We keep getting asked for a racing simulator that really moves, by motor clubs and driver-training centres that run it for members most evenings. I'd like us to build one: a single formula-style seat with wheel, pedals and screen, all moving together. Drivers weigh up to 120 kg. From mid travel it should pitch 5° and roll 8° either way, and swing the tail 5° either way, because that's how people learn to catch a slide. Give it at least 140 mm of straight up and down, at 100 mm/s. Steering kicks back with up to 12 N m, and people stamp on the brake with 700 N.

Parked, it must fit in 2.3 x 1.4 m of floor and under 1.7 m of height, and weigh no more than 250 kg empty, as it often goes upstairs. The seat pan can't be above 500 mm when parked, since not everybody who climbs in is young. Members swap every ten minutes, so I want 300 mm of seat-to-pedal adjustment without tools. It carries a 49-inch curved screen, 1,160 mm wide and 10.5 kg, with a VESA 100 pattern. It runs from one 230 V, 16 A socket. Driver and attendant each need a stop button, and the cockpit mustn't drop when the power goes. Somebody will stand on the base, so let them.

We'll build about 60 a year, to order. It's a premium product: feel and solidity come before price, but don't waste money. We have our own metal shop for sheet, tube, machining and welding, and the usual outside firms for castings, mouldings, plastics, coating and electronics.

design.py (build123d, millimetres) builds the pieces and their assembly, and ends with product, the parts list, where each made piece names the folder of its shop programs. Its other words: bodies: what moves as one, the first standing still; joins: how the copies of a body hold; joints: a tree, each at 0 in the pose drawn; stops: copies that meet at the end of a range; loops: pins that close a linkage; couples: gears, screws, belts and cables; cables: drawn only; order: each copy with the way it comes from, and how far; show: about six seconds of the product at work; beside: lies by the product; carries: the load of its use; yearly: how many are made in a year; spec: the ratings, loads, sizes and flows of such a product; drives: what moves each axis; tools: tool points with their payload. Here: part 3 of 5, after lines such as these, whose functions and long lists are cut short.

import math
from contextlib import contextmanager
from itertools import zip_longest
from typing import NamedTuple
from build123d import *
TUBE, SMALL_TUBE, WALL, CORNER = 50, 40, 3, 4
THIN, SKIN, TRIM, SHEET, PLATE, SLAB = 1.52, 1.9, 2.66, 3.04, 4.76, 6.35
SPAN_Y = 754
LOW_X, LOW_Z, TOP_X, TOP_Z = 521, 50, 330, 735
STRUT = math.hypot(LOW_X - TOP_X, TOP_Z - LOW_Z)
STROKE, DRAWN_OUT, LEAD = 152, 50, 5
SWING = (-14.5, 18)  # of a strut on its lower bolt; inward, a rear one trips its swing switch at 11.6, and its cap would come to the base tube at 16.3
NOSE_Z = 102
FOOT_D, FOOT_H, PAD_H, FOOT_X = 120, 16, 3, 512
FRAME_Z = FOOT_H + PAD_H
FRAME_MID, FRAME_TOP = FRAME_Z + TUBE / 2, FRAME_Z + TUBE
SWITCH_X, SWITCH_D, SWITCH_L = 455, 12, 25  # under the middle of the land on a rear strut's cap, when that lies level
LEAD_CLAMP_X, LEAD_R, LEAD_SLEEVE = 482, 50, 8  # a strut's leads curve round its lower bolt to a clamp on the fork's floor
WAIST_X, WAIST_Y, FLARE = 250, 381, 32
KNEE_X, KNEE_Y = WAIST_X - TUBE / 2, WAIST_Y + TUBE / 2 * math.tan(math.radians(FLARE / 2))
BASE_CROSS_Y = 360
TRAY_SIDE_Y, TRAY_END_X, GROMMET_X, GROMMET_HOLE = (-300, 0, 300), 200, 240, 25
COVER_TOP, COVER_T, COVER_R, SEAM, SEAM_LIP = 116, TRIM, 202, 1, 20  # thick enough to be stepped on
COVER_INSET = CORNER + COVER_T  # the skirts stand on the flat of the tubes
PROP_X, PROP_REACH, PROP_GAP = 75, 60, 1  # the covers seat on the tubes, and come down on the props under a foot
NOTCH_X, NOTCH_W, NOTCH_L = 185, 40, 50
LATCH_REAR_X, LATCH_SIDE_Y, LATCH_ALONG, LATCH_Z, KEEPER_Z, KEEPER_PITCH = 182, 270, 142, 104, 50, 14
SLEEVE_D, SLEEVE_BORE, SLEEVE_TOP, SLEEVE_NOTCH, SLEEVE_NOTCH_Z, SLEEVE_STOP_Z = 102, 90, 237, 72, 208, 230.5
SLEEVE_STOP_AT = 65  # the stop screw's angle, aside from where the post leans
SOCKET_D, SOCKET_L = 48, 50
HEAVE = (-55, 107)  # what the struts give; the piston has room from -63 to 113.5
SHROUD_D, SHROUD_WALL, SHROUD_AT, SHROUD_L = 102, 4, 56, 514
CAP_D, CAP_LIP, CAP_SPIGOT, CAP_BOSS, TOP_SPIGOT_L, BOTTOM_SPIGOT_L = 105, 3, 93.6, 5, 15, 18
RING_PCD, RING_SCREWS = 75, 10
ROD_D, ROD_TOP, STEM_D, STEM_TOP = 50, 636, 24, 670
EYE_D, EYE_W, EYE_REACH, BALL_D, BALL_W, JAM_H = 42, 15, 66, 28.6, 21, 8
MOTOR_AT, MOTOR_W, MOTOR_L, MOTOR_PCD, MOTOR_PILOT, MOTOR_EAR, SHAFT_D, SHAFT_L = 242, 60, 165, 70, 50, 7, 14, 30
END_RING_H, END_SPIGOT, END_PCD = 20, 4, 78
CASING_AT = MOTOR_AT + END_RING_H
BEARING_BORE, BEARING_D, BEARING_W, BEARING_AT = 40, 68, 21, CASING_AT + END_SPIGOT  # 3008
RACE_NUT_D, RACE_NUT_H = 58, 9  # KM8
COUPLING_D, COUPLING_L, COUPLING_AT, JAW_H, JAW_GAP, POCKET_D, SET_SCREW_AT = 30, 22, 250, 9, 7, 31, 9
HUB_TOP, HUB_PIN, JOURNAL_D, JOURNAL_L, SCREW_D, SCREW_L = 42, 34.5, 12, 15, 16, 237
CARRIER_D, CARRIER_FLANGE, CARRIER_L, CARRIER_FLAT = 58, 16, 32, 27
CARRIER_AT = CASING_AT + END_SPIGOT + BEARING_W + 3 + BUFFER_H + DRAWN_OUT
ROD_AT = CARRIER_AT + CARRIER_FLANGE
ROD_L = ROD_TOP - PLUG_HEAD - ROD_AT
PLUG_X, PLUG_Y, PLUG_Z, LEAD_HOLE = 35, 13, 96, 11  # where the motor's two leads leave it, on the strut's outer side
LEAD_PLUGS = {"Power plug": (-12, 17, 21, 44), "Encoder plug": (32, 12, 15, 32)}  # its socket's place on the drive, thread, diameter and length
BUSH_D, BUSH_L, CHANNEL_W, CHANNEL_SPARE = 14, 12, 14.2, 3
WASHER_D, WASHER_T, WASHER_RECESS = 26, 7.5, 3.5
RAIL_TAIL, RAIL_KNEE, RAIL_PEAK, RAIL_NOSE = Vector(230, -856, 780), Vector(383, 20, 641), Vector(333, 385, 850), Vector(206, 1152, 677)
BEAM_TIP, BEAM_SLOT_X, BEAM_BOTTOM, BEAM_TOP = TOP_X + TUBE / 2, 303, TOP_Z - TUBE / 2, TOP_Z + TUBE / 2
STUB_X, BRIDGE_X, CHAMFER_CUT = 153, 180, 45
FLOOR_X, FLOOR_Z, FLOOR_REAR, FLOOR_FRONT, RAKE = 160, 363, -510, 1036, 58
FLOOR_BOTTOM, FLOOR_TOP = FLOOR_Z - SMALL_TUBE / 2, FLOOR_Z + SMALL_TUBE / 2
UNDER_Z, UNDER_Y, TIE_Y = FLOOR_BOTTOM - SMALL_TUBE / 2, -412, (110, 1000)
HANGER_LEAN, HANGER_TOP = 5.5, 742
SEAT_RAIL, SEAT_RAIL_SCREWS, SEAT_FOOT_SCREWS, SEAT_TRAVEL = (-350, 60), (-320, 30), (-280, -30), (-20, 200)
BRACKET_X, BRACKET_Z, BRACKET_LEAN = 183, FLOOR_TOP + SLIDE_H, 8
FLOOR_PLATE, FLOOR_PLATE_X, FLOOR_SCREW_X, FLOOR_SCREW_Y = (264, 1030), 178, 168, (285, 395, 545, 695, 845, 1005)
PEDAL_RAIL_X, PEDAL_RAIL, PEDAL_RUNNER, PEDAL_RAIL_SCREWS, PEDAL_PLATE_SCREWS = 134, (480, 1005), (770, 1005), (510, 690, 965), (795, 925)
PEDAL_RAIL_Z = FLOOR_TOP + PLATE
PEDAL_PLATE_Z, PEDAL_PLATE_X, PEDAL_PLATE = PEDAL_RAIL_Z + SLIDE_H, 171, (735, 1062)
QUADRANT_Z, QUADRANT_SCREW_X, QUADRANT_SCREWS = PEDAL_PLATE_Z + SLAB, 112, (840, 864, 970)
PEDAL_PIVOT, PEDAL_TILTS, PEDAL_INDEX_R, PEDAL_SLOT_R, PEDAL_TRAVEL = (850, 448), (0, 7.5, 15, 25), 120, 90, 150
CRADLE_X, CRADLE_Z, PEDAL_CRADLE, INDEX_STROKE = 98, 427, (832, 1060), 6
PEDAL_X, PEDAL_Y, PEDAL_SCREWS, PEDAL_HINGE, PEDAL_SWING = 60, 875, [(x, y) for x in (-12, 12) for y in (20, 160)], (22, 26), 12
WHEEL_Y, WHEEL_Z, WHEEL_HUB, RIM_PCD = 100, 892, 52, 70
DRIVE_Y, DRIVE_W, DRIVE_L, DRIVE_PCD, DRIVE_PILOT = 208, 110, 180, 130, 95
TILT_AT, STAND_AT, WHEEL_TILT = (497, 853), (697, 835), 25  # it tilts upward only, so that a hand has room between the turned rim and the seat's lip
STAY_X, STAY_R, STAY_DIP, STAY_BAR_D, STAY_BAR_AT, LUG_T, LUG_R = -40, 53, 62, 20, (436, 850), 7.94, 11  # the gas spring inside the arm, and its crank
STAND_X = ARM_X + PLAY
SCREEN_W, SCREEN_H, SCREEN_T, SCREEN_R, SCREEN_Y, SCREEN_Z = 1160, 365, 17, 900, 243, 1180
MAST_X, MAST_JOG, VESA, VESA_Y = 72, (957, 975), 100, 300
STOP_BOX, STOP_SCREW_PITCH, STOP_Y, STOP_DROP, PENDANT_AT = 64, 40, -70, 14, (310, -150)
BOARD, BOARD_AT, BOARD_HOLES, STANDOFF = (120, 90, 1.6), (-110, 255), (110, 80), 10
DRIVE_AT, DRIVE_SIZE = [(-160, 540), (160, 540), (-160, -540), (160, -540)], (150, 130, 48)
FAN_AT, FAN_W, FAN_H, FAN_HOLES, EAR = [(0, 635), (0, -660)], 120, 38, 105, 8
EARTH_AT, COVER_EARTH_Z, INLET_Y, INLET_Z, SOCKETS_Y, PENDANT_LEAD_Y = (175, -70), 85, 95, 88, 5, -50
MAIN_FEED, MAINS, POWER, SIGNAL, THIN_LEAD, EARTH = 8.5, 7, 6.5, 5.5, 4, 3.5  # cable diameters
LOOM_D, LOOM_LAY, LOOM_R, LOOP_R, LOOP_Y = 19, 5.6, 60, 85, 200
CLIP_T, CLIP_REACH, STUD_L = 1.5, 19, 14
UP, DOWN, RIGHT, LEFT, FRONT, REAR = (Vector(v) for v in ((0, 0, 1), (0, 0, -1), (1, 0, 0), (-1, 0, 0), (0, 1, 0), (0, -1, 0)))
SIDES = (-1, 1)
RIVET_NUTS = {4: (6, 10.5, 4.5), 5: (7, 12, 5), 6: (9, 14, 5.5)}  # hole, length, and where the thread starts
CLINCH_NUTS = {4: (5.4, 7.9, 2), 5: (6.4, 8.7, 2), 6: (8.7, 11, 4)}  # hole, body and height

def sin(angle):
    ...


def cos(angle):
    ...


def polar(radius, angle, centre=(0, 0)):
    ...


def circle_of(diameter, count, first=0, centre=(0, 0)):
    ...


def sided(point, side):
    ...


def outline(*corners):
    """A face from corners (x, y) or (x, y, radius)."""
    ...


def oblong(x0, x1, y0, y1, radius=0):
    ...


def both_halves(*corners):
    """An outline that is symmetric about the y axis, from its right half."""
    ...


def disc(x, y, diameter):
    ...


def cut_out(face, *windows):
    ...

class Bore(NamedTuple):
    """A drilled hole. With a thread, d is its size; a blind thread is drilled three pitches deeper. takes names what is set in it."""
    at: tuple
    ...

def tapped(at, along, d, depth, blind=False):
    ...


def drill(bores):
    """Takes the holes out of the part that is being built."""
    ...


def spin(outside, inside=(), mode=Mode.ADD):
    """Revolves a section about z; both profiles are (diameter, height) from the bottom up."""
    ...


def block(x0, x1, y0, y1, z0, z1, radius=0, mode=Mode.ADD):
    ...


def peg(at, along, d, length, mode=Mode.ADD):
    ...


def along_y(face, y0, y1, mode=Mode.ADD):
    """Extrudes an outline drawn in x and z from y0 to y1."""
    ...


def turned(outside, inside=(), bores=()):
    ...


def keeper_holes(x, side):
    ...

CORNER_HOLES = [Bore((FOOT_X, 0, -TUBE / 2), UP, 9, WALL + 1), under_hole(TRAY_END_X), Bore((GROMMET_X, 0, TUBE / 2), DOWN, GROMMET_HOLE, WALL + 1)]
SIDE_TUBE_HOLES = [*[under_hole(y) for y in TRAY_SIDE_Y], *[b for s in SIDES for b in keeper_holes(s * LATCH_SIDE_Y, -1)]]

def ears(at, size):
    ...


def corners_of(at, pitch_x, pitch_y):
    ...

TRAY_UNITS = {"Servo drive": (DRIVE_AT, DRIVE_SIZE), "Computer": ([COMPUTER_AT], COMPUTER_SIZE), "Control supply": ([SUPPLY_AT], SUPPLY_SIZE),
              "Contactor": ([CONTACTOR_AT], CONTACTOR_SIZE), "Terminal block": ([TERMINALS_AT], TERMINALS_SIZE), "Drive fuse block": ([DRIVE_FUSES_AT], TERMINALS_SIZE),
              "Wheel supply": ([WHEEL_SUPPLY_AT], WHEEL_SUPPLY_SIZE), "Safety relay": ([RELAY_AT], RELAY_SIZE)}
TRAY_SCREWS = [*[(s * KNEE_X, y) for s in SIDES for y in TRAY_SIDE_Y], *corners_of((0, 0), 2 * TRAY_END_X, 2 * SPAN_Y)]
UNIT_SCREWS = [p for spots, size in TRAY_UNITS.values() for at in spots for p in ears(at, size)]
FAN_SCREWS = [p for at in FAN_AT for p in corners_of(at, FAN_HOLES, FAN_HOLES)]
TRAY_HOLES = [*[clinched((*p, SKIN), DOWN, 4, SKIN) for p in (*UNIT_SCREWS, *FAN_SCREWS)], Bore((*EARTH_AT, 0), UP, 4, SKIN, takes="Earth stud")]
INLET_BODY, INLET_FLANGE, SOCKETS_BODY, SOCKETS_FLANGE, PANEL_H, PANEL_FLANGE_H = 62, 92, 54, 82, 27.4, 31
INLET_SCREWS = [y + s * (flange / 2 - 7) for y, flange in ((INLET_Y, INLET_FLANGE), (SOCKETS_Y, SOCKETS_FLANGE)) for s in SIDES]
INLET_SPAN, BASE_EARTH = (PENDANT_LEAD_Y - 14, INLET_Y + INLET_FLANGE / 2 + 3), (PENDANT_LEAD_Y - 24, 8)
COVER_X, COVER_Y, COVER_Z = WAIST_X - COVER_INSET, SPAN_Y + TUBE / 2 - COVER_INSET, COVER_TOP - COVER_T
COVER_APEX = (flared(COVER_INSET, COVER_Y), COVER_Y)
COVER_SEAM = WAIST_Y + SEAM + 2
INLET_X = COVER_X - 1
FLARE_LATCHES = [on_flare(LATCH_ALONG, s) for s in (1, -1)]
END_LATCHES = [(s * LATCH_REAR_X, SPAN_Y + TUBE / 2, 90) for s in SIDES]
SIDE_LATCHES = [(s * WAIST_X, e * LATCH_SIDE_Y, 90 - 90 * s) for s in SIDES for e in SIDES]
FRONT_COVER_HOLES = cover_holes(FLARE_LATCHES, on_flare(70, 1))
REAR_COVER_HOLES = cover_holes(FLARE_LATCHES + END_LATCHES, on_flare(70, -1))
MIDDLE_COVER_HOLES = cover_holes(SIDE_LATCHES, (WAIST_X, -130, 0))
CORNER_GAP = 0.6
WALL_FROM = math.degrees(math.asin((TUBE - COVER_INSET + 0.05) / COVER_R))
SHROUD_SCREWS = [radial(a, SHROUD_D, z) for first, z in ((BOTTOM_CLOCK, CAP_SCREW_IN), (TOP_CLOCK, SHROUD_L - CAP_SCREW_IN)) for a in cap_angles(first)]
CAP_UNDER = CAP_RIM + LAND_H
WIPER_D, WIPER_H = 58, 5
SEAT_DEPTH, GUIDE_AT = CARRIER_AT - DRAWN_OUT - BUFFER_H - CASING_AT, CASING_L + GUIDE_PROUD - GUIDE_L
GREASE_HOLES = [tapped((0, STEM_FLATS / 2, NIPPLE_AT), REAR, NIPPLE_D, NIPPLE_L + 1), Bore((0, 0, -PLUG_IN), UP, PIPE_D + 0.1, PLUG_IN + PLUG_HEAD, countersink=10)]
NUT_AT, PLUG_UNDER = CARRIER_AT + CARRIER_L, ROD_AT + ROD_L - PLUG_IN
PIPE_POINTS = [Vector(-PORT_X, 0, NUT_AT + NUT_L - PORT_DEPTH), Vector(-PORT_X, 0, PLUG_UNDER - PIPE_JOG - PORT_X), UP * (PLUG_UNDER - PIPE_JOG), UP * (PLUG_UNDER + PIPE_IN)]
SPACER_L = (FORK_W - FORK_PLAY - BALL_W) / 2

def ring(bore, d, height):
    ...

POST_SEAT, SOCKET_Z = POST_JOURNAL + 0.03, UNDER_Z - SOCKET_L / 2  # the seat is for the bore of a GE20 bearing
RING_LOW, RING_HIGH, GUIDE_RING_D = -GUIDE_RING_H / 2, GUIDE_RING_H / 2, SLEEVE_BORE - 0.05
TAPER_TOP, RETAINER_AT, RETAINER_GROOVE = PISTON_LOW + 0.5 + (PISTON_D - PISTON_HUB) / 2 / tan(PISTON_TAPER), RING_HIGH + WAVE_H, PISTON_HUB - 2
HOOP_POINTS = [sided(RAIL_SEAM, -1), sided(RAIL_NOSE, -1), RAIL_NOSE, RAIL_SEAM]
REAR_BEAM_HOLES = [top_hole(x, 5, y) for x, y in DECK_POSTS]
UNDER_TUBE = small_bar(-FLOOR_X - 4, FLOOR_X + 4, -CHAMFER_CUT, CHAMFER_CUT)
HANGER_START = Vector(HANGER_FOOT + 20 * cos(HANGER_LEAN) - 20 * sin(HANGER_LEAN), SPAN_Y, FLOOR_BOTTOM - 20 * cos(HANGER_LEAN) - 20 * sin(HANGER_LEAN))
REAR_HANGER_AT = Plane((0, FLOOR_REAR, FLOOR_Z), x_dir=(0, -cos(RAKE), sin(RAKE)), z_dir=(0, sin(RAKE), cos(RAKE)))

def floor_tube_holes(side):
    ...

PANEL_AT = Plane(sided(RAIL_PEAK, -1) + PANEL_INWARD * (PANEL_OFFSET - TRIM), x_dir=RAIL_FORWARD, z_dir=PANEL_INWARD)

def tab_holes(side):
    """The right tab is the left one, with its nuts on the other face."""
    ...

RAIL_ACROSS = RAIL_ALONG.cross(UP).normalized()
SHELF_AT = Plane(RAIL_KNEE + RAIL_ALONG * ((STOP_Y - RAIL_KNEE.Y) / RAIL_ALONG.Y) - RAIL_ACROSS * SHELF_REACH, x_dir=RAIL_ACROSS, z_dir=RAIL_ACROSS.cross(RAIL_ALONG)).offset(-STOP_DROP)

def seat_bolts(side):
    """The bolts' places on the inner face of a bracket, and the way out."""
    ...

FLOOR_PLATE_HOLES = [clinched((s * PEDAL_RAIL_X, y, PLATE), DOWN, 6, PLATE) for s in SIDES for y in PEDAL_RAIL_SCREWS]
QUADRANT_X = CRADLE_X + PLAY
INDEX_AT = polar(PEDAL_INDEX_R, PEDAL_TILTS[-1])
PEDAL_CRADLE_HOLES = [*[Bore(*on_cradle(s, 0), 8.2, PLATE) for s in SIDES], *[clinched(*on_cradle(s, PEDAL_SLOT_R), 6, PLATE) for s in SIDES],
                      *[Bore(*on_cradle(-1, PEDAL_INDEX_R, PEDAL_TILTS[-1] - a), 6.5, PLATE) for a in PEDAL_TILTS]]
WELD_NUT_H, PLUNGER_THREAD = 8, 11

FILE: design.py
def make_screen():
    """Its origin is the middle of its face."""
    half = math.degrees(math.asin(SCREEN_W / 2 / SCREEN_R))

    def band(near, far, angle, height, radius, mode):
        section = Plane.YZ * oblong(near, far, -height / 2, height / 2, radius)
        add(Solid.revolve(section.rotate(Axis((0, -SCREEN_R, 0), UP), -angle), 2 * angle, Axis((0, -SCREEN_R, 0), UP)), mode=mode)

    with BuildPart() as part:
        band(0, SCREEN_T, half, SCREEN_H, 4, Mode.ADD)
        band(10, 40, half - 9, SCREEN_H - 110, 12, Mode.ADD)
        band(-1, 0.8, half - 0.5, SCREEN_H - 18, 0, Mode.SUBTRACT)
        along_y(oblong(-190, 190, -120, 120, 60), 8, VESA_Y - SCREEN_Y)
        drill([tapped((x, VESA_Y - SCREEN_Y, z), REAR, 4, 10) for x, z in corners_of((0, 0), VESA, VESA)])
    return part.part


def make_wheel_drive():
    """Its flange lies on z = 0, and its shaft points up."""
    half = DRIVE_W / 2
    with BuildPart() as part:
        block(-half, half, -half, half, -16, 0, 6)
        spin([(96, -DRIVE_L), (DRIVE_W, 8 - DRIVE_L), (DRIVE_W, -16)])
        peg((0, 0, 0), UP, DRIVE_PILOT, 3)
        spin([(70.6, -130.3), (70.6, -19.7), (30.05, -19.7), (30.05, 3)], mode=Mode.SUBTRACT)
        block(-34, 34, -12, 12, -DRIVE_L - 8, -DRIVE_L, 3)
        drill([tapped((*p, 0), DOWN, 8, 16) for p in circle_of(DRIVE_PCD, 4, 45)])
    return part.part

RELEASE_L, SHAFT_FLAT = DRIVE_Y - WHEEL_Y - WHEEL_HUB - 10, 14


def make_wheel_shaft():
    with BuildPart() as part:
        spin([(70, -130), (70, -20), (30, -20), (30, 43), (28, 44)])
        block(-15, 15, SHAFT_FLAT, 16, 16, 45, mode=Mode.SUBTRACT)
    return part.part


def make_quick_release():
    """Its flange lies on z = 0, and has the six holes of a 70 mm wheel pattern. It is drawn as one piece, without its release collar"""
    with BuildPart() as part:
        spin([(50, -RELEASE_L), (50, -6), (84, -6), (84, 0)], [(32, -RELEASE_L), (30.04, 1 - RELEASE_L), (30.04, -12), (20, -12), (20, 0)])
        drill([*[Bore((*p, 0), DOWN, 5.5, 6) for p in circle_of(RIM_PCD, 6)], tapped((0, 25, -26), REAR, 8, 12)])
    return part.part


def make_wheel_rim():
    """Its face lies on z = 0, and looks at the driver."""
    face = both_halves((0, 85, 500), (112, 72, 14), (124, 48, 6), (104, 45), (62, 53, 8), (54, 30, 12), (82, 14, 8), (112, 12), (112, -16), (58, -10, 8), (55, -40, 10), (84, -62), (66, -76), (44, -58, 30), (0, -52, 90))
    grip = [(120, 50, 10, 13), (123, 30, 14, 19), (124, 5, 15, 21), (121, -25, 15, 21), (112, -54, 15, 20), (97, -76, 14, 18), (86, -86, 9, 13)]
    buttons = [(67, 63, 15, 4), (87, 61, 15, 4), (107, 57, 16, 4), (67, 5, 19, 5), (47, 20, 18, 5), (27, 26, 12, 10), (18, -39, 15, 4), (33, -3, 23, 6), (0, 5, 23, 6), (0, -26, 15, 5)]
    with BuildPart() as part:
        extrude(face, -6)
        extrude(Plane.XY.offset(-6) * both_halves((52, 70, 12), (52, -46, 12), (0, -64, 6)), -22)
        spin([(84, -WHEEL_HUB), (84, -WHEEL_HUB + 12), (62, -WHEEL_HUB + 15), (62, -28)])
        for s in SIDES:
            loft([Plane((s * x, y, -5), x_dir=RIGHT, z_dir=FRONT) * Face(Wire([Edge.make_ellipse(deep, wide)])).rotate(Axis.Z, 90) for x, y, wide, deep in grip])
            extrude(Plane.XY.offset(-19) * outline((s * 64, -58, 4), (s * 98, -54, 4), (s * 104, -82, 12), (s * 70, -88, 10)), 28)
            extrude(Plane.XY.offset(-15) * outline((s * 80, 6, 6), (s * 118, 18), (s * 118, -26), (s * 80, -8, 6)), 22)
            extrude(Plane.XY.offset(-40) * outline((s * 28, 14), (s * 76, 40, 8), (s * 98, 34, 10), (s * 92, -30, 10), (s * 70, -30, 8), (s * 28, -14)), 3)  # shift paddle
            peg((s * 64, 38, -8), (s * cos(40), sin(40), 0), 20, 7)  # thumb wheel
            for a in range(0, 360, 40):
                peg(Plane((s * 64, 38, -8), x_dir=UP, z_dir=(s * cos(40), sin(40), 0)).from_local_coords((*polar(10, a), 0)), (s * cos(40), sin(40), 0), 3, 7, Mode.SUBTRACT)
            extrude(outline((s * 56, 72, 6), (s * 116, 68, 10), (s * 118, 47, 10), (s * 58, 53, 6)), 1)  # pod of three buttons
            peg((s * 50, 26, -8), (s * cos(40), sin(40), 0), 8, 20)
        extrude(both_halves((40, 80, 3), (30, 38, 6)), 2)
        extrude(both_halves((29, 40), (14, 22, 4), (47, 6, 8), (47, -14, 8), (22, -20, 6), (28, -48, 4)), 1.5)  # centre plate
        spots = {(s * x, y, d, h) for x, y, d, h in buttons for s in SIDES}
        add([Solid.make_cylinder(d / 2, h / 2, Plane((x, y, 0))) for x, y, d, h in spots])
        add([Solid.make_cylinder(d / 2 - 3, h + 1, Plane((x, y, 0))) for x, y, d, h in spots])
        add([Solid.make_cylinder(3.5, 1.2, Plane((s * x, y, 0))) for x, y in ((48, 73), (48, 37), (48, -22), (31, -43)) for s in SIDES])
        for x, y in ((-33, -3), (0, 5), (33, -3)):
            block(x - 3, x + 3, y - 10, y + 10, 3, 15, 2)
        block(-12, 12, 49, 62, 1, 2, mode=Mode.SUBTRACT)
        lamps = [*[(7.5 * k, 73) for k in range(-4, 5)], *[(s * (33 - 1.5 * k), 66 - 6 * k) for s in SIDES for k in range(3)]]
        drill([*[Bore((*p, 2), DOWN, 3.5, 1) for p in lamps], *[tapped((*p, -WHEEL_HUB), UP, 5, 11) for p in circle_of(RIM_PCD, 6)]])
    return part.part


# ---------------------------------------------------------------- electrics


def cased_unit(size, fins=0, sockets=()):
    """A case on a foot with two ears, and a strip of sockets along each long side."""
    x, y, h = size[0] / 2, size[1] / 2, size[2]
    with BuildPart() as part:
        block(-x, x, -y, y, 0, h, 3)
        block(-x - 2 * EAR + 2, x + 2 * EAR - 2, -10, 10, 0, 2, 3)
        block(8 - x, x - 8, -y - 6, y + 6, h / 2 - 7, h / 2 + 7, 1)
        for k in range(fins):
            block(10 - x, x - 10, (k - fins / 2) * 10 + 2.5, (k - fins / 2) * 10 + 7.5, h - 6, h, mode=Mode.SUBTRACT)
        for at, _, d, _ in sockets:
            peg((at, y + 6, h / 2), REAR, d + 2, 7)
        drill([*[Bore((*p, 2), DOWN, 4.5, 2) for p in ears((0, 0), size)], *[Bore((at, y + 6, h / 2), REAR, bore, 9) for at, bore, _, _ in sockets]])
    return part.part


def lead_plug(name):
    """Keyed; its ring screws into the drive's socket. It is crimped on when its lead is through the strut's cap, and passes every hole in the base."""
    _, size, d, length = LEAD_PLUGS[name]
    return turned([(size, -8), (size, 0), (d, 0), (d, 12), (d - 2, 12), (d - 2, length - 8), (9, length)])


def make_fan():
    half = FAN_W / 2
    flange, corners = cut_out(oblong(-half, half, -half, half, 6), disc(0, 0, FAN_W - 4)), corners_of((0, 0), FAN_HOLES, FAN_HOLES)
    with BuildPart() as part:
        for z in (0, FAN_H - 4):
            extrude(Plane.XY.offset(z) * flange, 4)
        for p in corners:
            peg((*p, 0), UP, 11, FAN_H)
        drill([Bore((*p, FAN_H), DOWN, 4.5, FAN_H) for p in corners])
        spin([(FAN_W - 0.4, 0), (FAN_W - 0.4, FAN_H)], [(FAN_W - 4, 0), (FAN_W - 4, FAN_H)])
        peg((0, 0, 3), UP, 48, FAN_H - 3)
        block(1 - half, half - 1, -2, 2, FAN_H - 3, FAN_H)
        block(-2, 2, 1 - half, half - 1, FAN_H - 3, FAN_H)
        for d in (66, 84, 102):
            spin([(d, FAN_H - 2), (d, FAN_H)], [(d - 4, FAN_H - 2), (d - 4, FAN_H)])
        for k in range(5):
            add(Rot(0, 0, 72 * k) * Pos(36.5, 0, 17) * Rot(35, 0, 0) * Solid.make_box(36, 30, 1.5, Plane((-18, -15, -0.75))))
    return part.part


def panel_unit(body, flange, depth):
    extrude(cut_out(oblong(-flange / 2, flange / 2, -PANEL_FLANGE_H / 2, PANEL_FLANGE_H / 2, 6), *[disc(s * (flange / 2 - 7), 0, 4.5) for s in SIDES]), 3)
    block(-body / 2, body / 2, -PANEL_H / 2, PANEL_H / 2, -depth, 0, 2)


INLET_DEPTH, SOCKETS_DEPTH = 42, 24


def make_mains_inlet():
    with BuildPart() as part:
        panel_unit(INLET_BODY, INLET_FLANGE, INLET_DEPTH)
        block(-29, 3.5, -12.2, 12.2, -17, 3, 3, Mode.SUBTRACT)  # IEC 60320 C20
        block(10, 26, -10, 10, 3, 6, 1)
    return part.part


def make_socket_panel():
    with BuildPart() as part:
        panel_unit(SOCKETS_BODY, SOCKETS_FLANGE, SOCKETS_DEPTH)
        peg((19, 4, 3), UP, 12, 2)  # power button
        peg((19, -8, 3), DOWN, 3.5, 14, Mode.SUBTRACT)  # headset
        block(-24, -12, -6, 6, -12, 3, mode=Mode.SUBTRACT)  # network
        for y in (-7, 2):
            block(-6, 6.5, y, y + 5, -8, 3, mode=Mode.SUBTRACT)  # USB
    return part.part


STOP_BOX_H, PENDANT_L, PENDANT_PITCH = 44, 150, 48


def stop_box(length):
    """A box that runs to -y from its mushroom."""
    half = STOP_BOX / 2
    block(-half, half, half - length, half, 0, STOP_BOX_H, 6)
    spin([(28, STOP_BOX_H), (28, 58), (40, 58), (40, 66), (30, 72)])


def make_stop_button():
    with BuildPart() as part:
        stop_box(STOP_BOX)
        drill([tapped((s * STOP_SCREW_PITCH / 2, 0, 0), UP, 4, 10) for s in SIDES])
    return part.part


def make_stop_pendant():
    with BuildPart() as part:
        stop_box(PENDANT_L)
        for k in (1, 2):  # reset button and key switch
            peg((0, -k * PENDANT_PITCH, STOP_BOX_H), UP, 28, 10)
        along_y(both_halves((4, STOP_BOX_H), (4, 58), (11, 60, 4), (11, 76, 8)), -2 * PENDANT_PITCH - 1, 1 - 2 * PENDANT_PITCH)
    return part.part


def make_swing_switch():
    """Its face lies on z = 0, flush with the tube."""
    with BuildPart() as part:
        spin([(SWITCH_D - 1, -SWITCH_L), (SWITCH_D, 0.5 - SWITCH_L), (SWITCH_D, 0)])
        for s in SIDES:
            peg((0, s * 3.5, 0), DOWN, 2, 2, Mode.SUBTRACT)
    return part.part


def make_interface_board():
    with BuildPart() as part:
        extrude(cut_out(oblong(-BOARD[0] / 2, BOARD[0] / 2, -BOARD[1] / 2, BOARD[1] / 2, 3), *[disc(*p, 3.2) for p in corners_of((0, 0), *BOARD_HOLES)]), BOARD[2])
    return part.part


def make_grommet():
    d = GROMMET_HOLE
    return turned([(d - 1, -WALL - 2), (d + 1.4, -WALL), (d, -WALL), (d, 0), (d + 5, 0), (d + 5, 1), (d + 3, 2)], [(d - 4, -WALL - 2), (d - 4, 2)])


def make_lead_grip():
    """It is slit, and goes round the lead."""
    d = LEAD_HOLE
    return turned([(d - 0.6, -12), (d + 0.4, -10), (d + 0.4, 0), (d + 3, 0), (d + 2.5, 2), (9, 5)], [(POWER - 0.1, -12), (POWER - 0.1, 5)])


LOOM_AT = (NOTCH_X, COVER_SEAM + 28)


def notch_grommet(bores):
    """It slides into an end cover's notch, and the middle cover shuts it in."""
    shape = lambda lip: outline(*[(NOTCH_X + s * (NOTCH_W / 2 + lip), y, r) for s, y, r in ((-1, COVER_SEAM - SEAM, 0), (1, COVER_SEAM - SEAM, 0), (1, COVER_SEAM + NOTCH_L + lip, NOTCH_W / 2 - 2 + lip), (-1, COVER_SEAM + NOTCH_L + lip, NOTCH_W / 2 - 2 + lip))])
    with BuildPart() as part:
        for lip, low, high in ((3, -6, 0), (0, 0, COVER_T), (3, COVER_T, COVER_T + 1.5)):
            extrude(Plane.XY.offset(low) * shape(lip), high - low, dir=UP)
        extrude(Plane.XY.offset(-2) * shape(-3), 10, dir=UP, mode=Mode.SUBTRACT)
        if bores:
            drill(bores)
    return part.part


def make_loom_grommet():
    return notch_grommet([Bore((*LOOM_AT, 0), DOWN, LOOM_D - 0.1, 12)])


def make_blind_grommet():
    return notch_grommet([])


CLAMP_W = THIN_LEAD + 0.4


def make_cable_clamp():
    """For one thin lead, which runs along y."""
    with BuildPart() as part:
        block(-10, 10, -10, 10, 0, 1, 2)
        along_y(cut_out(oblong(-CLAMP_W / 2 - 1, CLAMP_W / 2 + 1, 0, CLAMP_W + 2, 0.8), oblong(-CLAMP_W / 2, CLAMP_W / 2, 1, CLAMP_W + 1)), -5, 5)
    return part.part


LOOM_UP = LOOM_D / 2 + CLIP_T


def make_loom_clip():
    """Its origin is its stud; the loom runs along y."""
    with BuildPart() as part:
        along_y(disc(CLIP_REACH, LOOM_UP, 2 * LOOM_UP), -8, 8)
        block(-8, CLIP_REACH, -8, 8, 0, 2 * CLIP_T)
        along_y(disc(CLIP_REACH, LOOM_UP, LOOM_D), -8, 8, Mode.SUBTRACT)
        peg((0, 0, 0), UP, 7.7, 2 * CLIP_T, Mode.SUBTRACT)
    return part.part


def make_lead_clamp():
    """Its origin is its stud; it holds a strut's two sleeved leads, which run along y, on the fork's floor."""
    r = LEAD_SLEEVE / 2
    with BuildPart() as part:
        block(-PLUG_Y, PLUG_Y, -8, 8, 0, 2 * CLIP_T)
        for x in (-PLUG_Y, PLUG_Y):
            for wall, mode in ((1.2, Mode.ADD), (0, Mode.SUBTRACT)):
                along_y(outline((x - r - wall, 0), (x + r + wall, 0), *[(x + s * (r + wall), 2 * r + wall, r + wall) for s in (1, -1)]), -8, 8, mode)
        peg((0, 0, 0), UP, 7.7, 2 * CLIP_T, Mode.SUBTRACT)
    return part.part


def make_weld_stud():
    return turned([(7.5, 0), (7.5, 0.8), (6, 0.8), (6, STUD_L - 0.5), (5, STUD_L)])


def make_earth_lug():
    with BuildPart() as part:
        extrude(cut_out(oblong(-4.5, 18, -4.5, 4.5, 4), disc(0, 0, 4.3)), 1)
        peg((9, 0, 2.6), RIGHT, 4.6, 9)
    return part.part


# ---------------------------------------------------------------- standard parts

HEADS = {"ISO4762": {4: (7, 4, 3), 5: (8.5, 5, 4), 6: (10, 6, 5), 8: (13, 8, 6), 16: (24, 16, 14)}, "ISO7380": {3: (5.7, 1.65, 2), 4: (7.6, 2.2, 2.5), 5: (9.5, 2.75, 3), 6: (10.5, 3.3, 4), 8: (14, 4.4, 5)},
         "ISO10642": {4: (8.96, 2.48, 2.5)}, "ISO4026": {5: (5, 0, 2.5), 8: (8, 0, 4)}}
NUTS = {"ISO10511": {4: (7, 3.2, 5), 6: (10, 5.2, 7), 8: (13, 6.8, 9.2)}, "ISO7040": {12: (18, 10.8, 14.9)}, "ISO4035": {16: (24, JAM_H, JAM_H)}}


def hexagon(flats, z0, z1, mode=Mode.ADD):
    extrude(Plane.XY.offset(z0) * outline(*circle_of(flats / cos(30), 6)), z1 - z0, dir=UP, mode=mode)


def chamfered_hexagon(flats, height):
    hexagon(flats, 0, height)
    spin([(flats, 0), (1.2 * flats, flats / 14), (1.2 * flats, height - flats / 14), (flats, height)], mode=Mode.INTERSECT)


def make_screw(name):
    kind, size = name.split(" M")
    d, length = map(int, size.split("x"))
    head, high, key = HEADS[kind][d]
    shank = [(d - 1, -length), (d, 0.5 - length)]
    with BuildPart() as part:
        if kind == "ISO7380":
            spin([*shank, (d, 0), (head, 0), (head, 0.15 * high)])
            revolve(Plane.XZ * outline((0, 0.15 * high), (head / 2, 0.15 * high), (0.36 * head, high, 0.6 * high), (0, high)), Axis.Z)
        else:
            spin([*shank, *{"ISO4762": [(d, 0), (head, 0), (head, high - 0.5), (head - 1, high)], "ISO10642": [(d, -high), (head, 0)], "ISO4026": [(d, 0)]}[kind]])
        top = high * (kind != "ISO10642")
        hexagon(key, top - 0.45 * d, top, Mode.SUBTRACT)
    return part.part


def make_nut(name):
    kind, size = name.split(" M")
    flats, high, total = NUTS[kind][int(size)]
    with BuildPart() as part:
        chamfered_hexagon(flats, high)
        if total > high:
            spin([(0.94 * flats, high), (0.94 * flats, total - 1.5), (0.8 * flats, total)])
        peg((0, 0, 0), UP, int(size), total, Mode.SUBTRACT)
    return part.part


def make_standoff():
    return ring(3, 4.2, STANDOFF)


def rivet_nut(d):
    """The bulge that setting raises behind the wall is left out"""
    hole, length, start = RIVET_NUTS[d]
    return turned([(hole, -length), (hole, -0.5), (hole + 1, 0)], [(d, -length), (d, -start), (d + 0.8, -start), (d + 0.8, 0)])


def clinch_nut(d):
    hole, body, height = CLINCH_NUTS[d]
    return turned([(hole, -0.9), (hole, 0), (body, 0), (body, height)], [(d, -0.9), (d, height)])


def make_earth_stud():
    return turned([(4, 0), (4, 9.52), (3.1, 10)])


def make_hub_pin():
    """Its slot is shut by the hole."""
    return turned([(3.2, 0), (4, 0.7), (4, 19.3), (3.2, 20)], [(2.4, 0), (2.4, 20)])


# ---------------------------------------------------------------- assembly


class Bench:
    """Keeps the place and the body of each copy, the joins and the order of assembly. Places and ways are given in frame."""

    def __init__(self):
        self.places, self.bodies, self.joins, self.order = {}, {}, [], []
        self.steps, self.body, self.frame = self.order, "base", Location()

    def vector(self, way):
        return [round(v, 5) for v in (self.frame * Pos(Vector(way))).position - self.frame.position]

    def copy(self, name, at, body=None):
        self.places.setdefault(name, []).append(self.frame * (Location(at) if isinstance(at, Plane) else at))
        self.bodies.setdefault(body or self.body, []).append(copy := f"{name}-{len(self.places[name])}")
        return copy

    def step(self, copies, way, travel):
        self.steps.append({"put": copies, "from": self.vector(way), "travel": travel})
        return copies

    def put(self, name, at, way=UP, travel=60, body=None, **joins):
        copy = self.step([self.copy(name, at, body)], way, travel)[0]
        self.joins += [[copy, other, kind] for kind, others in joins.items() for other in others]
        return copy

    def unit(self, way, travel, *parts):
        return self.step([self.copy(*part) for part in parts], way, travel)

    def fasten(self, name, spots, out, travel=32, body=None, plain=False):
        """As the machine shakes, a screw has a locking patch, unless it is plain: it has a lock nut, or is next to plastic."""
        name += ", thread lock" * (" screw " in name and not plain)
        return self.step([self.copy(name, facing(at, out), body) for at in spots], out, travel)

    def place_of(self, copy):
        name, _, number = copy.rpartition("-")
        return self.places[name][int(number) - 1]

    def set_in(self, host, bores):
        """Presses or pulls in the nuts and studs that a piece's holes take."""
        batches, on = {}, self.place_of(host)
        for b in (b for b in bores if b.takes):
            far = b.takes.startswith("Clinch")
            at, out = Vector(b.at) + Vector(b.along) * b.depth * far, Vector(b.along) * (1 if far else -1)
            copy = self.copy(b.takes, on * Location(facing(at, -out if b.takes == "Earth stud" else out)))
            self.joins.append([copy, host, "crimp" if b.takes.startswith("Rivet") else "press"])
            batches.setdefault(tuple(round(v, 5) for v in (on * Pos(out)).position - on.position), []).append(copy)
        for way, batch in batches.items():
            self.step(batch, way, 16)
        return host

    def by_path(self, *moves):
        """The last step has several moves, from its place outward."""
        self.steps[-1] = {"put": self.steps[-1]["put"], "path": [list(move) for move in moves]}

    @contextmanager
    def group(self, name, way=UP, travel=100):
        outer, self.steps = self.steps, []
        yield
        self.order.append({"group": name, "steps": self.steps})
        self.steps = outer
        self.step(["@" + name], way, travel)


def facing(at, out):
    """z points out, and y as nearly up as it can."""
    out = Vector(out).normalized()
    return Plane(at, x_dir=UP.cross(out) if abs(out.Z) < 0.999 else RIGHT, z_dir=out)


def other_side(plane):
    """Where the mirrored piece lies."""
    return Plane(sided(plane.origin, -1), x_dir=-sided(plane.x_dir, -1), z_dir=sided(plane.z_dir, -1))


def socket(at, size, x, side, lead=45):
    """A socket on a unit's front (side 1) or rear strip, and a point straight out from it."""
    return [(at[0] + x, at[1] + side * (size[1] / 2 + 6 + out), FRAME_Z + size[2] / 2) for out in (0, lead)]


def at_height(z, x=0, y=0):
    return Pos(x, y, z)


bench = Bench()
put, unit, fasten, set_in, group = bench.put, bench.unit, bench.fasten, bench.set_in, bench.group
HALF_TURNS = (Rot(0, 0, 0), Rot(0, 0, 180))
CORNERS = {"front left": (-1, 1), "front right": (1, 1), "rear left": (-1, -1), "rear right": (1, -1)}
CORNER_STARTS = ((1, 180), (-1, 270 + FLARE))
joints, stops, loops, couples, drives, lugs = [], [], [], [], [], {}


def joint(name, kind, on, moves, at, axis, limits=None, **more):
    joints.append({"name": name, "type": kind, "on": on, "moves": moves, "at": list(at), "axis": list(axis), **({"range": limits} if limits else {}), **more})


def earth(name, at, out, toward, screw=None):
    """A lug on a masked patch, under a screw of its own or a stud's nut."""
    lugs[name] = Plane(at, x_dir=toward, z_dir=out)
    put("Earth lug", lugs[name], out, 12)
    fasten(screw or "Lock nut M4", [Vector(at) + Vector(out)], out, 16)


def on_fork_floor(side, end):
    return Plane((side * LEAD_CLAMP_X, end * SPAN_Y, FRAME_Z + WALL), x_dir=FRONT, z_dir=UP)


def build_base():
    # MIG fillet and butt welds, in a jig
    sides = [put("Base side tube", turn * Location((KNEE_X, 0, FRAME_MID), (0, 0, 90))) for turn in HALF_TURNS[:1]]
    crosses = [put("Base cross tube", Pos(0, e * BASE_CROSS_Y, FRAME_Z + SMALL_TUBE / 2), weld=sides) for e in SIDES]
    sides.append(put("Base side tube", Location((-KNEE_X, 0, FRAME_MID), (0, 0, -90)), weld=crosses))
    diagonal = {(s, e): put("Right diagonal" if s * e > 0 else "Left diagonal", Location((s * KNEE_X, e * KNEE_Y, FRAME_MID), (0, 0, e * 90 - s * e * FLARE)), weld=[sides[s < 0]]) for s, e in CORNERS.values()}
    ends = {(s, e): put(name, Pos(0, e * SPAN_Y, FRAME_MID) * turn, weld=[diagonal[s, e]]) for e, name in zip(SIDES, ("Base rear tube", "Base front tube")) for s, turn in zip((1, -1), HALF_TURNS)}
    bench.joins.append([ends[-1, -1], ends[1, -1], "weld"])
    sleeve = put("Post sleeve", Pos(0, SPAN_Y, FRAME_Z), weld=[ends[s, 1] for s in SIDES])
    floor = put("Sleeve floor", Pos(0, SPAN_Y, FRAME_Z), DOWN, 20, weld=[sleeve])
    put("Inlet plate", facing((INLET_X - PLATE, 0, INLET_Z), RIGHT), weld=sides[:1])
    for e, turn, cross in zip(SIDES, HALF_TURNS[::-1], crosses):
        for s, start in CORNER_STARTS:
            put("Corner wall", turn * Location((s * COVER_APEX[0], COVER_Y, FRAME_Z), (0, 0, start + WALL_FROM)), weld=[ends[s * e, e], diagonal[s * e, e]])
            put("Cover prop", turn * Location(facing((s * PROP_X - PLATE / 2, BASE_CROSS_Y, FRAME_Z + SMALL_TUBE), RIGHT)), weld=[cross])
    for corner in CORNERS.values():  # stud welds
        put("Weld stud", on_fork_floor(*corner), weld=[ends[corner]])
    put("Bump stop", Pos(0, SPAN_Y, FRAME_Z + SHEET), UP, 230, glue=[floor])
    for tube in sides:
        set_in(tube, SIDE_TUBE_HOLES)
    for s, e in CORNERS.values():
        set_in(diagonal[s, e], keeper_holes(LATCH_ALONG, -s * e))
        set_in(ends[s, e], CORNER_HOLES + keeper_holes(LATCH_REAR_X, -s) * (e < 0))
    with group("tray", DOWN):
        tray = set_in(put("Tray", at_height(FRAME_Z - SKIN)), TRAY_HOLES)
        for p in corners_of(BOARD_AT, *BOARD_HOLES):
            put("Standoff", Pos(*p, FRAME_Z - SKIN), DOWN, 15, press=[tray])
    fasten("Button screw M5x12", [(*p, FRAME_Z - SKIN) for p in TRAY_SCREWS], DOWN)
    for s, e in CORNERS.values():
        foot = put("Foot", Pos(s * FOOT_X, e * SPAN_Y, PAD_H), DOWN, 30)
        fasten("Button screw M8x16", [(s * FOOT_X, e * SPAN_Y, FRAME_Z + WALL)], UP, 70)
        put("Grommet", Pos(s * GROMMET_X, e * SPAN_Y, FRAME_TOP), UP, 20, snap=[ends[s, e]])
        put("Foot pad", Pos(s * FOOT_X, e * SPAN_Y, 0), DOWN, 20, glue=[foot])
    unit(UP, 40, *[("Swing switch", Pos(s * SWITCH_X, -SPAN_Y, FRAME_TOP)) for s in SIDES])


def build_electrics():
    for name, (spots, _) in TRAY_UNITS.items():
        unit(UP, 100, *[(name, Pos(*p, FRAME_Z) * HALF_TURNS[name == "Servo drive" and p[1] < 0]) for p in spots])
    fasten("Button screw M4x6", [(*p, FRAME_Z + 2) for p in UNIT_SCREWS], UP, 90)
    unit(UP, 60, ("Fan", Pos(*FAN_AT[0], FRAME_Z)), ("Fan", Pos(*FAN_AT[1], FRAME_Z + FAN_H) * Rot(180, 0, 0)))
    fasten("Cap screw M4x45", [(*p, FRAME_Z + FAN_H) for p in FAN_SCREWS], UP, 60, plain=True)
    earth("tray", (*EARTH_AT, FRAME_Z), UP, FRONT)
    earth("base", (INLET_X - PLATE, BASE_EARTH[0], INLET_Z + BASE_EARTH[1]), LEFT, REAR, "Button screw M4x6")
    put("Mains inlet", facing((INLET_X, INLET_Y, INLET_Z), RIGHT), RIGHT)
    put("Socket panel", facing((INLET_X, SOCKETS_Y, INLET_Z), RIGHT), RIGHT)
    fasten("Button screw M4x8", [(INLET_X + 3, y, INLET_Z) for y in INLET_SCREWS], RIGHT, plain=True)
    put("Lead grip", facing((INLET_X, PENDANT_LEAD_Y, INLET_Z), RIGHT), RIGHT, 20, press=["Inlet plate-1"])
    z = FRAME_Z - SKIN + STANDOFF
    put("Interface board", Pos(*BOARD_AT, z))
    fasten("Button screw M3x6", [(*p, z + BOARD[2]) for p in corners_of(BOARD_AT, *BOARD_HOLES)], UP)


def fit_cover(cover, holes, toward):
    set_in(cover, holes)
    stud = Plane(bench.places["Earth stud"][-1]).offset(COVER_T)
    earth(cover, stud.origin, stud.z_dir, toward)


def build_covers():
    """They go on last, when the cables are laid, and come off again under the cockpit."""
    bench.body = "base"
    for name, holes, turn, end in zip(("Front cover", "Rear cover"), (FRONT_COVER_HOLES, REAR_COVER_HOLES), HALF_TURNS, (1, -1)):
        with group(name.lower()):
            cover = put(name, turn * at_height(COVER_Z))
            for s, start in CORNER_STARTS:  # stitch welds
                put("Cover corner", turn * Location((s * COVER_APEX[0], COVER_Y, FRAME_TOP), (0, 0, start + CORNER_GAP)), DOWN, weld=[cover])
            fit_cover(cover, holes, (-sin(FLARE), -end * cos(FLARE), 0))
        bench.by_path(UP * 55, REAR * end * 95, LEFT * 1000)
    put("Loom grommet", at_height(COVER_Z), REAR, 70)
    put("Blind grommet", Pos(2 * NOTCH_X, 0, COVER_Z) * HALF_TURNS[1], FRONT, 70)
    with group("middle cover"):
        fit_cover(put("Middle cover", at_height(COVER_Z)), MIDDLE_COVER_HOLES, REAR)
    bench.by_path(UP * 55, LEFT * 850)
    for x, y, angle in (*FLARE_LATCHES, *SIDE_LATCHES, *[(-x, -y, a + 180) for x, y, a in FLARE_LATCHES + END_LATCHES]):
        out = Vector(polar(1, angle))
        low, high = facing((x, y, KEEPER_Z), out), facing((*polar(COVER_T - COVER_INSET, angle, (x, y)), LATCH_Z), out)
        keeper = put("Latch keeper", low, out, 20)
        fasten("Button screw M4x12", [low.from_local_coords((s * KEEPER_PITCH / 2, 0, 1.5)) for s in SIDES], out)
        put("Toggle latch", high, linked=[keeper])  # its loop lies under the keeper's hook, and comes off when the lever is lifted
        bench.by_path(DOWN * 3.2, out * 30)
        fasten("Button screw M4x6", [high.from_local_coords((0, 0, 1.5))], out)
    put("Stop pendant", Pos(*PENDANT_AT, 0), RIGHT)

def build_strut(name, side, end):
    """The shroud's window looks outward on the rear struts, and inward on the front ones; the motor's leads are on the outer side of all.
    They are drawn through the base tube and clamped while the strut lies beside its fork."""
    low, along = Vector(side * LOW_X, end * SPAN_Y, LOW_Z), Vector(side * (TOP_X - LOW_X), 0, TOP_Z - LOW_Z).normalized()
    case, rod, rotor = f"{name} case", f"{name} rod", f"{name} rotor"
    put("Lead clamp", on_fork_floor(side, end))
    fasten("Lock nut M6", [on_fork_floor(side, end).offset(2 * CLIP_T).origin], UP, 60)
    bench.frame, bench.body = Location(Plane(low, x_dir=FRONT.cross(along) * -side * end, z_dir=along)), case
    top, outward = SHROUD_AT + SHROUD_L, HALF_TURNS[end > 0]
    with group(f"{name} strut", UP, 150):
        put("Casing", at_height(CASING_AT))
        sleeve = put("Guide sleeve", at_height(CASING_AT + GUIDE_AT), UP, 110)
        with group(f"{name} cartridge", DOWN, 430):
            carrier = put("Nut carrier", at_height(CARRIER_AT), body=rod)
            nut, screw = unit(UP, 100, ("Ball nut", at_height(NUT_AT), rod), ("Ball screw", at_height(BEARING_AT + HUB_TOP), rotor))
            hub = put("Hub", at_height(BEARING_AT), DOWN, 30, rotor)
            put("Hub pin", facing((-10, 0, BEARING_AT + HUB_PIN), RIGHT), LEFT, 40, rotor, press=[hub])
            with group(f"{name} buffer", DOWN, 50):
                seat = put("Buffer seat", at_height(CASING_AT + SEAT_DEPTH - SHEET), body=case)
                lower = put("Buffer", at_height(CASING_AT + SEAT_DEPTH), UP, 15, case, glue=[seat])
            inner, _ = unit(DOWN, 40, ("Bearing inner ring", at_height(BEARING_AT), rotor), ("Bearing outer ring", at_height(BEARING_AT), case))
            bench.joins.append([inner, hub, "press"])
            put("Race nut", at_height(BEARING_AT - RACE_NUT_H), DOWN, 15, rotor, glue=[hub])  # the four fine threads have thread locker
            put("Grease pipe", Pos(PIPE_POINTS[0]), UP, 20, rod, glue=[nut])
            tube = put("Sliding tube", at_height(ROD_AT), UP, 220, rod, glue=[carrier])
            upper = put("Buffer", at_height(ROD_AT), UP, ROD_L + 10, rod, glue=[carrier])
            plug_at = Plane((0, 0, ROD_AT + ROD_L), x_dir=LEFT * side * end, z_dir=UP)
            put("Rod plug", plug_at, UP, 30, rod, glue=[tube])
            put("Grease nipple", facing(plug_at.from_local_coords(GREASE_HOLES[0].at), plug_at.y_dir), plug_at.y_dir, 10, rod)
            bench.joins.append([nut, carrier, "glue"])
        z = CARRIER_AT + CARRIER_FLANGE / 2
        put("Guide bush", facing((0, CARRIER_FLAT, z), FRONT), FRONT, 30, rod)
        fasten("Cap screw M5x20", [(0, CARRIER_FLAT + BUSH_L, z)], FRONT, body=rod)
        put("End ring", at_height(MOTOR_AT), DOWN, 30)
        fasten("Cap screw M5x30", [(*p, MOTOR_AT) for p in circle_of(END_PCD, 4)], DOWN, 40)
        put("Coupling insert", at_height(COUPLING_AT + COUPLING_L + 0.05), DOWN, 50, rotor)
        with group(f"{name} motor", DOWN, 60):
            motor, shaft = unit(DOWN, 60, ("Strut motor", at_height(MOTOR_AT) * outward, case), ("Strut motor rotor", at_height(MOTOR_AT), rotor))
            put("Coupling half", at_height(COUPLING_AT), UP, 40, rotor)
            fasten("Set screw M5x6", [(0, COUPLING_D / 2, COUPLING_AT + SET_SCREW_AT)], FRONT, body=rotor)
        fasten("Cap screw M5x20", [(*p, MOTOR_AT - MOTOR_EAR) for p in circle_of(MOTOR_PCD, 4, 45)], DOWN)
        cap = put("Top cap", at_height(top), UP, 130)
        put("Rod wiper", at_height(top + CAP_LIP - WIPER_H), UP, 110, press=[cap])
        fasten("Button screw M6x30", [(*p, top + CAP_LIP) for p in circle_of(RING_PCD, RING_SCREWS)], UP, 40)
        put("Shroud", at_height(SHROUD_AT), DOWN, 520)
        cap = put("Bottom cap", at_height(SHROUD_AT) * outward, DOWN, 30)
        for s in SIDES:
            put("Lead grip", outward * Location(facing((PLUG_X, s * PLUG_Y, SHROUD_AT - CAP_UNDER), DOWN)), DOWN, 20, press=[cap])
        for (x, y, z), inward in SHROUD_SCREWS:
            fasten("Countersunk screw M4x12", [(x, y, z + SHROUD_AT)], -Vector(inward), 20)
        for body, ball_body, way, z, jam in ((case, "base", DOWN, 0, SHROUD_AT - CAP_LIP - CAP_BOSS - JAM_H), (rod, "cockpit", UP, STRUT, STEM_TOP)):
            with group(f"{body} end", way, 40):
                _, ball = unit(way, 40, ("Rod end", Plane((0, 0, z), x_dir=RIGHT, z_dir=-way), body), ("Rod end ball", facing((0, 0, z), FRONT), ball_body))
                for out in (FRONT, REAR):  # stuck to the ball on a mandrel, so that they go into the fork with it
                    put("Rod end spacer", facing(UP * z + out * (BALL_W / 2 + SPACER_L), -out), out, 20, ball_body, glue=[ball])
                put("Jam nut M16", at_height(jam), -way, 40, body)
    strut_frames[name] = bench.frame * outward
    bench.frame, bench.body = Location(), "base"
    pin_rod_end(low, end)
    joint(f"{name} foot", "ball", "base", case, low, FRONT, {"tilt": [-14, 14], "lean": [-14, 14], "turn": sorted(side * a for a in SWING)})
    joint(f"{name} strut", "slide", case, rod, low + along * ROD_AT, along, [-DRAWN_OUT, STROKE - DRAWN_OUT])
    joint(f"{name} screw", "hinge", case, rotor, low + along * BEARING_AT, along)
    stops.extend({"joint": f"{name} strut", "at": at, "between": pair} for at, pair in ((-DRAWN_OUT, [carrier, lower]), (STROKE - DRAWN_OUT, [upper, sleeve])))
    unit(FRONT * end, 20, *[(plug, facing(socket(DRIVE_AT[list(CORNERS).index(name)], DRIVE_SIZE, end * x, end)[0], FRONT * end)) for plug, (x, *_) in LEAD_PLUGS.items()])
    loops.append({"between": [rod, "cockpit"], "at": list(low + along * STRUT), "axis": list(FRONT), "type": "ball"})
    couples.append({"follows": f"{name} screw", "drive": f"{name} strut", "ratio": -360 / LEAD, "between": [screw, nut], "unit": True})
    # 1.9 N m rated and 5.7 N m peak on a lead of 5 mm, at 90%
    drives.append({"joint": f"{name} strut", "by": [motor, shaft], "rated": 2150, "peak": 6400, "speed": 100, "brake": True})


def pin_rod_end(at, end):
    """The bolt's head looks away from the machine. It pulls the lugs onto the spacers, and is drawn before it does"""
    out = FRONT * end
    fasten("Pivot bolt", [at + out * TUBE / 2], out, 80)
    fasten("Pivot washer", [at - out * TUBE / 2], -out)
    fasten("Lock nut M12", [at - out * (TUBE / 2 + WASHER_T)], -out)


def weld_cockpit():
    # MIG fillet and butt welds, in a jig that holds the four forks and the post
    cap = lambda name, at, out, on: put(name, Plane(at, x_dir=FRONT, z_dir=out), out.normalized(), 20, weld=[on])
    post_socket = put("Post socket", Pos(0, SPAN_Y, SOCKET_Z))
    post_tubes = {s: put("Post tube", Pos(0, SPAN_Y, UNDER_Z) * turn, RIGHT * s, weld=[post_socket]) for s, turn in zip(SIDES, HALF_TURNS[::-1])}
    floors = {s: put(n, Location((s * FLOOR_X, 0, FLOOR_Z), (0, 0, 90)), weld=[post_tubes[s]]) for s, n in zip(SIDES, ("Left floor tube", "Right floor tube"))}
    for y in TIE_Y:
        put("Floor tie", Pos(0, y, FLOOR_Z), weld=floors.values())
    under = put("Under tube", Pos(0, UNDER_Y, UNDER_Z), DOWN, weld=floors.values())
    raked, stubs, tabs = {}, {}, {}
    for s, name in zip(SIDES, ("Left stub", "Right stub")):
        cap("Small tube cap", (s * UNDER_TUBE.end, UNDER_Y, UNDER_Z), Vector(s, 0, -1), under)
        along, out = Vector(s * sin(HANGER_LEAN), 0, cos(HANGER_LEAN)), Vector(s * cos(HANGER_LEAN), 0, -sin(HANGER_LEAN))
        hanger = put("Front hanger", Plane(sided(HANGER_START, s), x_dir=along, z_dir=out), out, weld=[post_tubes[s]])
        cap("Small tube cap", sided(HANGER_START, s), out - along, hanger)
        stubs[s] = put(name, Pos(0, SPAN_Y, TOP_Z), weld=[hanger])
        cap("Stub cap", (s * STUB_X, SPAN_Y, TOP_Z), Vector(-s, 0, -1), stubs[s])
        raked[s] = put("Rear hanger", Pos(s * FLOOR_X, 0, 0) * Location(REAR_HANGER_AT), REAR, weld=[floors[s]])
    beam = put("Rear beam", Pos(0, -SPAN_Y, TOP_Z), weld=raked.values())
    bridge = put("Bridge", Pos(0, SPAN_Y, BEAM_TOP + SMALL_TUBE / 2), weld=stubs.values())
    put("Stay lug", facing((STAY_X - LUG_T / 2, *STAND_AT), RIGHT), weld=[bridge])
    hoop = put("Front hoop", Pos(HOOP_POINTS[0]), weld=stubs.values())
    for s, name in zip(SIDES, ("Left rail", "Right rail")):
        cap("Bridge cap", (s * BRIDGE_X, SPAN_Y, BEAM_TOP + SMALL_TUBE / 2), Vector(s, 0, 1), bridge)
        put("Arm stand", facing((s * (STAND_X + PLATE / 2) - PLATE / 2, *STAND_AT), RIGHT), weld=[bridge])
        rail = put(name, Pos(sided(RAIL_TAIL, s)), weld=[beam, hoop])
        back = sided(RAIL_TAIL - RAIL_KNEE, s).normalized()
        put("Rail cap", facing(sided(RAIL_TAIL, s), back), back, 20, weld=[rail])
        tab = PANEL_AT.offset(TRIM) if s < 0 else Plane(sided(PANEL_AT.offset(TRIM + SHEET).origin, -1), x_dir=sided(PANEL_AT.x_dir, -1), z_dir=-sided(PANEL_AT.z_dir, -1))
        tabs[s] = put("Panel tab", tab, DOWN, 30, weld=[rail])
    put("Stop shelf", SHELF_AT.offset(-SHEET), -RAIL_ACROSS, 30, weld=[rail])
    for at, host in CLIPS:  # stud welds
        put("Weld stud", at, at.z_dir, 15, weld=[host])
    set_in(beam, REAR_BEAM_HOLES)
    for s in SIDES:
        set_in(floors[s], floor_tube_holes(s))
        set_in(tabs[s], tab_holes(s))
        put("Tube plug", facing((s * FLOOR_X, FLOOR_FRONT, FLOOR_Z), FRONT), FRONT, 25, press=[floors[s]])


def build_cockpit():
    bench.body = "cockpit"
    with group("cockpit frame", UP, 180):
        weld_cockpit()
        post = put("Post", Pos(0, SPAN_Y, NOSE_Z), DOWN)
        fasten("Cap screw M16x50", [(0, SPAN_Y, SOCKET_Z + SOCKET_L)], UP)
        bench.by_path(UP * 120, FRONT * 480)
        bench.frame = Pos(0, SPAN_Y, NOSE_Z)
        with group("piston", DOWN, 60):
            piston = put("Piston", Location(), body="piston")
            race, ball = unit(DOWN, 40, ("Post bearing", Location(), "piston"), ("Post bearing ball", Location(), "cockpit"))
            put("Piston circlip", at_height(-7.5), DOWN, 30, "piston")
            put("Guide ring", Location(), UP, 40, "piston")
            put("Wave spring", at_height(RING_HIGH), UP, 20, "piston")
            put("Retaining ring", at_height(RETAINER_AT), UP, 20, "piston")
        put("Post circlip", at_height(-9.2), DOWN, 30)
        bench.joins += [[race, piston, "press"], [ball, post, "press"]]
        bench.frame = Location()
    for s, e in CORNERS.values():
        pin_rod_end(Vector(s * TOP_X, e * SPAN_Y, TOP_Z), e)
    fasten("Cap screw M6x10", [(*polar(SLEEVE_D / 2, SLEEVE_STOP_AT, (0, SPAN_Y)), SLEEVE_STOP_Z)], Vector(polar(1, SLEEVE_STOP_AT)), body="base")
    # However the struts are combined, the piston stays 5 mm from the bump stop and from the screw. The piston may also turn in the sleeve
    joint("heave", "slide", "base", "piston", (0, SPAN_Y, NOSE_Z), UP, list(HEAVE))
    # The struts' whole strokes can't all be combined: the controller keeps roll within 9 degrees and each rear strut's inward swing within 10.5 (5 to 9 of yaw).
    # Behind it, a swing switch opens the stop loop at 11.6, with 16 mm of each rear strut's travel left; relay and brakes need 8 from full speed
    joint("nose", "ball", "piston", "cockpit", (0, SPAN_Y, NOSE_Z), UP, {"tilt": [-9, 9], "lean": [-9, 9], "turn": [-8, 8]})


def build_pedals():
    with group("floor plate", UP, 40):
        set_in(put("Floor plate", at_height(FLOOR_TOP)), FLOOR_PLATE_HOLES)
    fasten("Button screw M5x16", [(s * FLOOR_SCREW_X, y, PEDAL_RAIL_Z) for s in SIDES for y in FLOOR_SCREW_Y], UP)
    for s in SIDES:
        slide = unit(UP, 40, ("Pedal rail", Pos(s * PEDAL_RAIL_X, 0, PEDAL_RAIL_Z)), ("Pedal runner", Pos(s * PEDAL_RAIL_X, 0, PEDAL_RAIL_Z), "pedal deck"))
        fasten("Button screw M6x12", [(s * PEDAL_RAIL_X, y, PEDAL_RAIL_Z + 2.5) for y in PEDAL_RAIL_SCREWS], UP, 40)
    joint("pedal slide", "slide", "cockpit", "pedal deck", (0, PEDAL_PIVOT[0], PEDAL_PLATE_Z), FRONT, [-PEDAL_TRAVEL, 0], holds_by=slide)
    bench.body = "pedal deck"
    put("Pedal plate", at_height(PEDAL_PLATE_Z), UP, 40)
    fasten("Button screw M6x16", [(s * PEDAL_RAIL_X, y, QUADRANT_Z) for s in SIDES for y in PEDAL_PLATE_SCREWS], UP)
    y, z = PEDAL_PIVOT
    index = facing((-QUADRANT_X - SHEET, y + INDEX_AT[0], z + INDEX_AT[1]), LEFT)
    with group("left quadrant", UP, 40):
        put("Weld nut", index, LEFT, 15, weld=[put("Left quadrant", Pos(-QUADRANT_X, y, QUADRANT_Z))])
    quadrant = put("Right quadrant", Pos(QUADRANT_X, y, QUADRANT_Z), UP, 40)
    fasten("Button screw M6x10", [(s * QUADRANT_SCREW_X, at, QUADRANT_Z + SHEET) for s in SIDES for at in QUADRANT_SCREWS], UP)
    bench.body = "pedal cradle"
    with group("pedals", UP, 450):
        cradle = set_in(put("Pedal cradle", Pos(0, y, CRADLE_Z)), PEDAL_CRADLE_HOLES)
        for s, name in zip(SIDES, ("Brake", "Throttle")):
            at = Vector(s * PEDAL_X, PEDAL_Y, CRADLE_Z + PLATE)
            unit(UP, 40, (f"{name} pedal frame", Pos(at)), (f"{name} pedal arm", Pos(at), f"{name.lower()} arm"))
            fasten("Button screw M6x12", [(at.X + u, at.Y + v, CRADLE_Z) for u, v in PEDAL_SCREWS], DOWN)
            # The foot moves it, and the spring or elastomer inside the bought pedal brings it back
            joint(name.lower(), "hinge", "pedal cradle", f"{name.lower()} arm", at + Vector(0, *PEDAL_HINGE), LEFT, [0, PEDAL_SWING], holds_by="hand")
    for s in SIDES:  # pivots and guide screws are left free to move
        fasten("Cap screw M8x20", [(s * (QUADRANT_X + SHEET), y, z)], RIGHT * s, body="pedal deck", plain=True)
        fasten("Lock nut M8", [(s * (CRADLE_X - PLATE), y, z)], LEFT * s, 20, "pedal deck")
        guide = fasten("Cap screw M6x12", [(s * (QUADRANT_X + SHEET), y + PEDAL_SLOT_R, z)], RIGHT * s)
    plunger = unit(LEFT, 24, ("Index plunger", index.offset(WELD_NUT_H), "pedal deck"), ("Index pin", index.offset(WELD_NUT_H), "index pin"))
    joint("pedal tilt", "hinge", "pedal deck", "pedal cradle", (0, y, z), RIGHT, [0, PEDAL_TILTS[-1]], after={"index pin": INDEX_STROKE}, holds_by=[plunger[1], cradle])
    # The spring inside the bought plunger keeps its pin in
    joint("index pin", "slide", "pedal deck", "index pin", index.origin, LEFT, [0, INDEX_STROKE], holds_by=plunger)
    stops.extend({"joint": "pedal tilt", "at": at, "between": [guide[0], quadrant]} for at in (0, PEDAL_TILTS[-1]))


def build_seat():
    for s, name in zip(SIDES, ("Left seat bracket", "Right seat bracket")):
        slide = unit(UP, 40, ("Seat rail", Pos(s * FLOOR_X, 0, FLOOR_TOP), "cockpit"), ("Seat runner", Pos(s * FLOOR_X, 0, FLOOR_TOP), "seat"))
        fasten("Button screw M6x16", [(s * FLOOR_X, y, FLOOR_TOP + 2.5) for y in SEAT_RAIL_SCREWS], UP, 40, "cockpit")
        put(name, Pos(s * BRACKET_X, 0, BRACKET_Z), UP, 40, "seat")
        fasten("Button screw M6x10", [(s * FLOOR_X, y, BRACKET_Z + SHEET) for y in SEAT_FOOT_SCREWS], UP, body="seat")
    # The seat tilts 6 degrees either way, not on a hinge but by bolting it to other holes of the brackets; fully reclined, the deck takes the last 50 of its slide
    put("Seat", Location(), UP, 520, "seat")
    for s in SIDES:
        fasten("Button screw M8x12", [at + out * SHEET for at, out in seat_bolts(s)], seat_bolts(s)[0][1], 20, "seat")
    joint("seat slide", "slide", "cockpit", "seat", (0, 0, BRACKET_Z), FRONT, list(SEAT_TRAVEL), holds_by=slide)
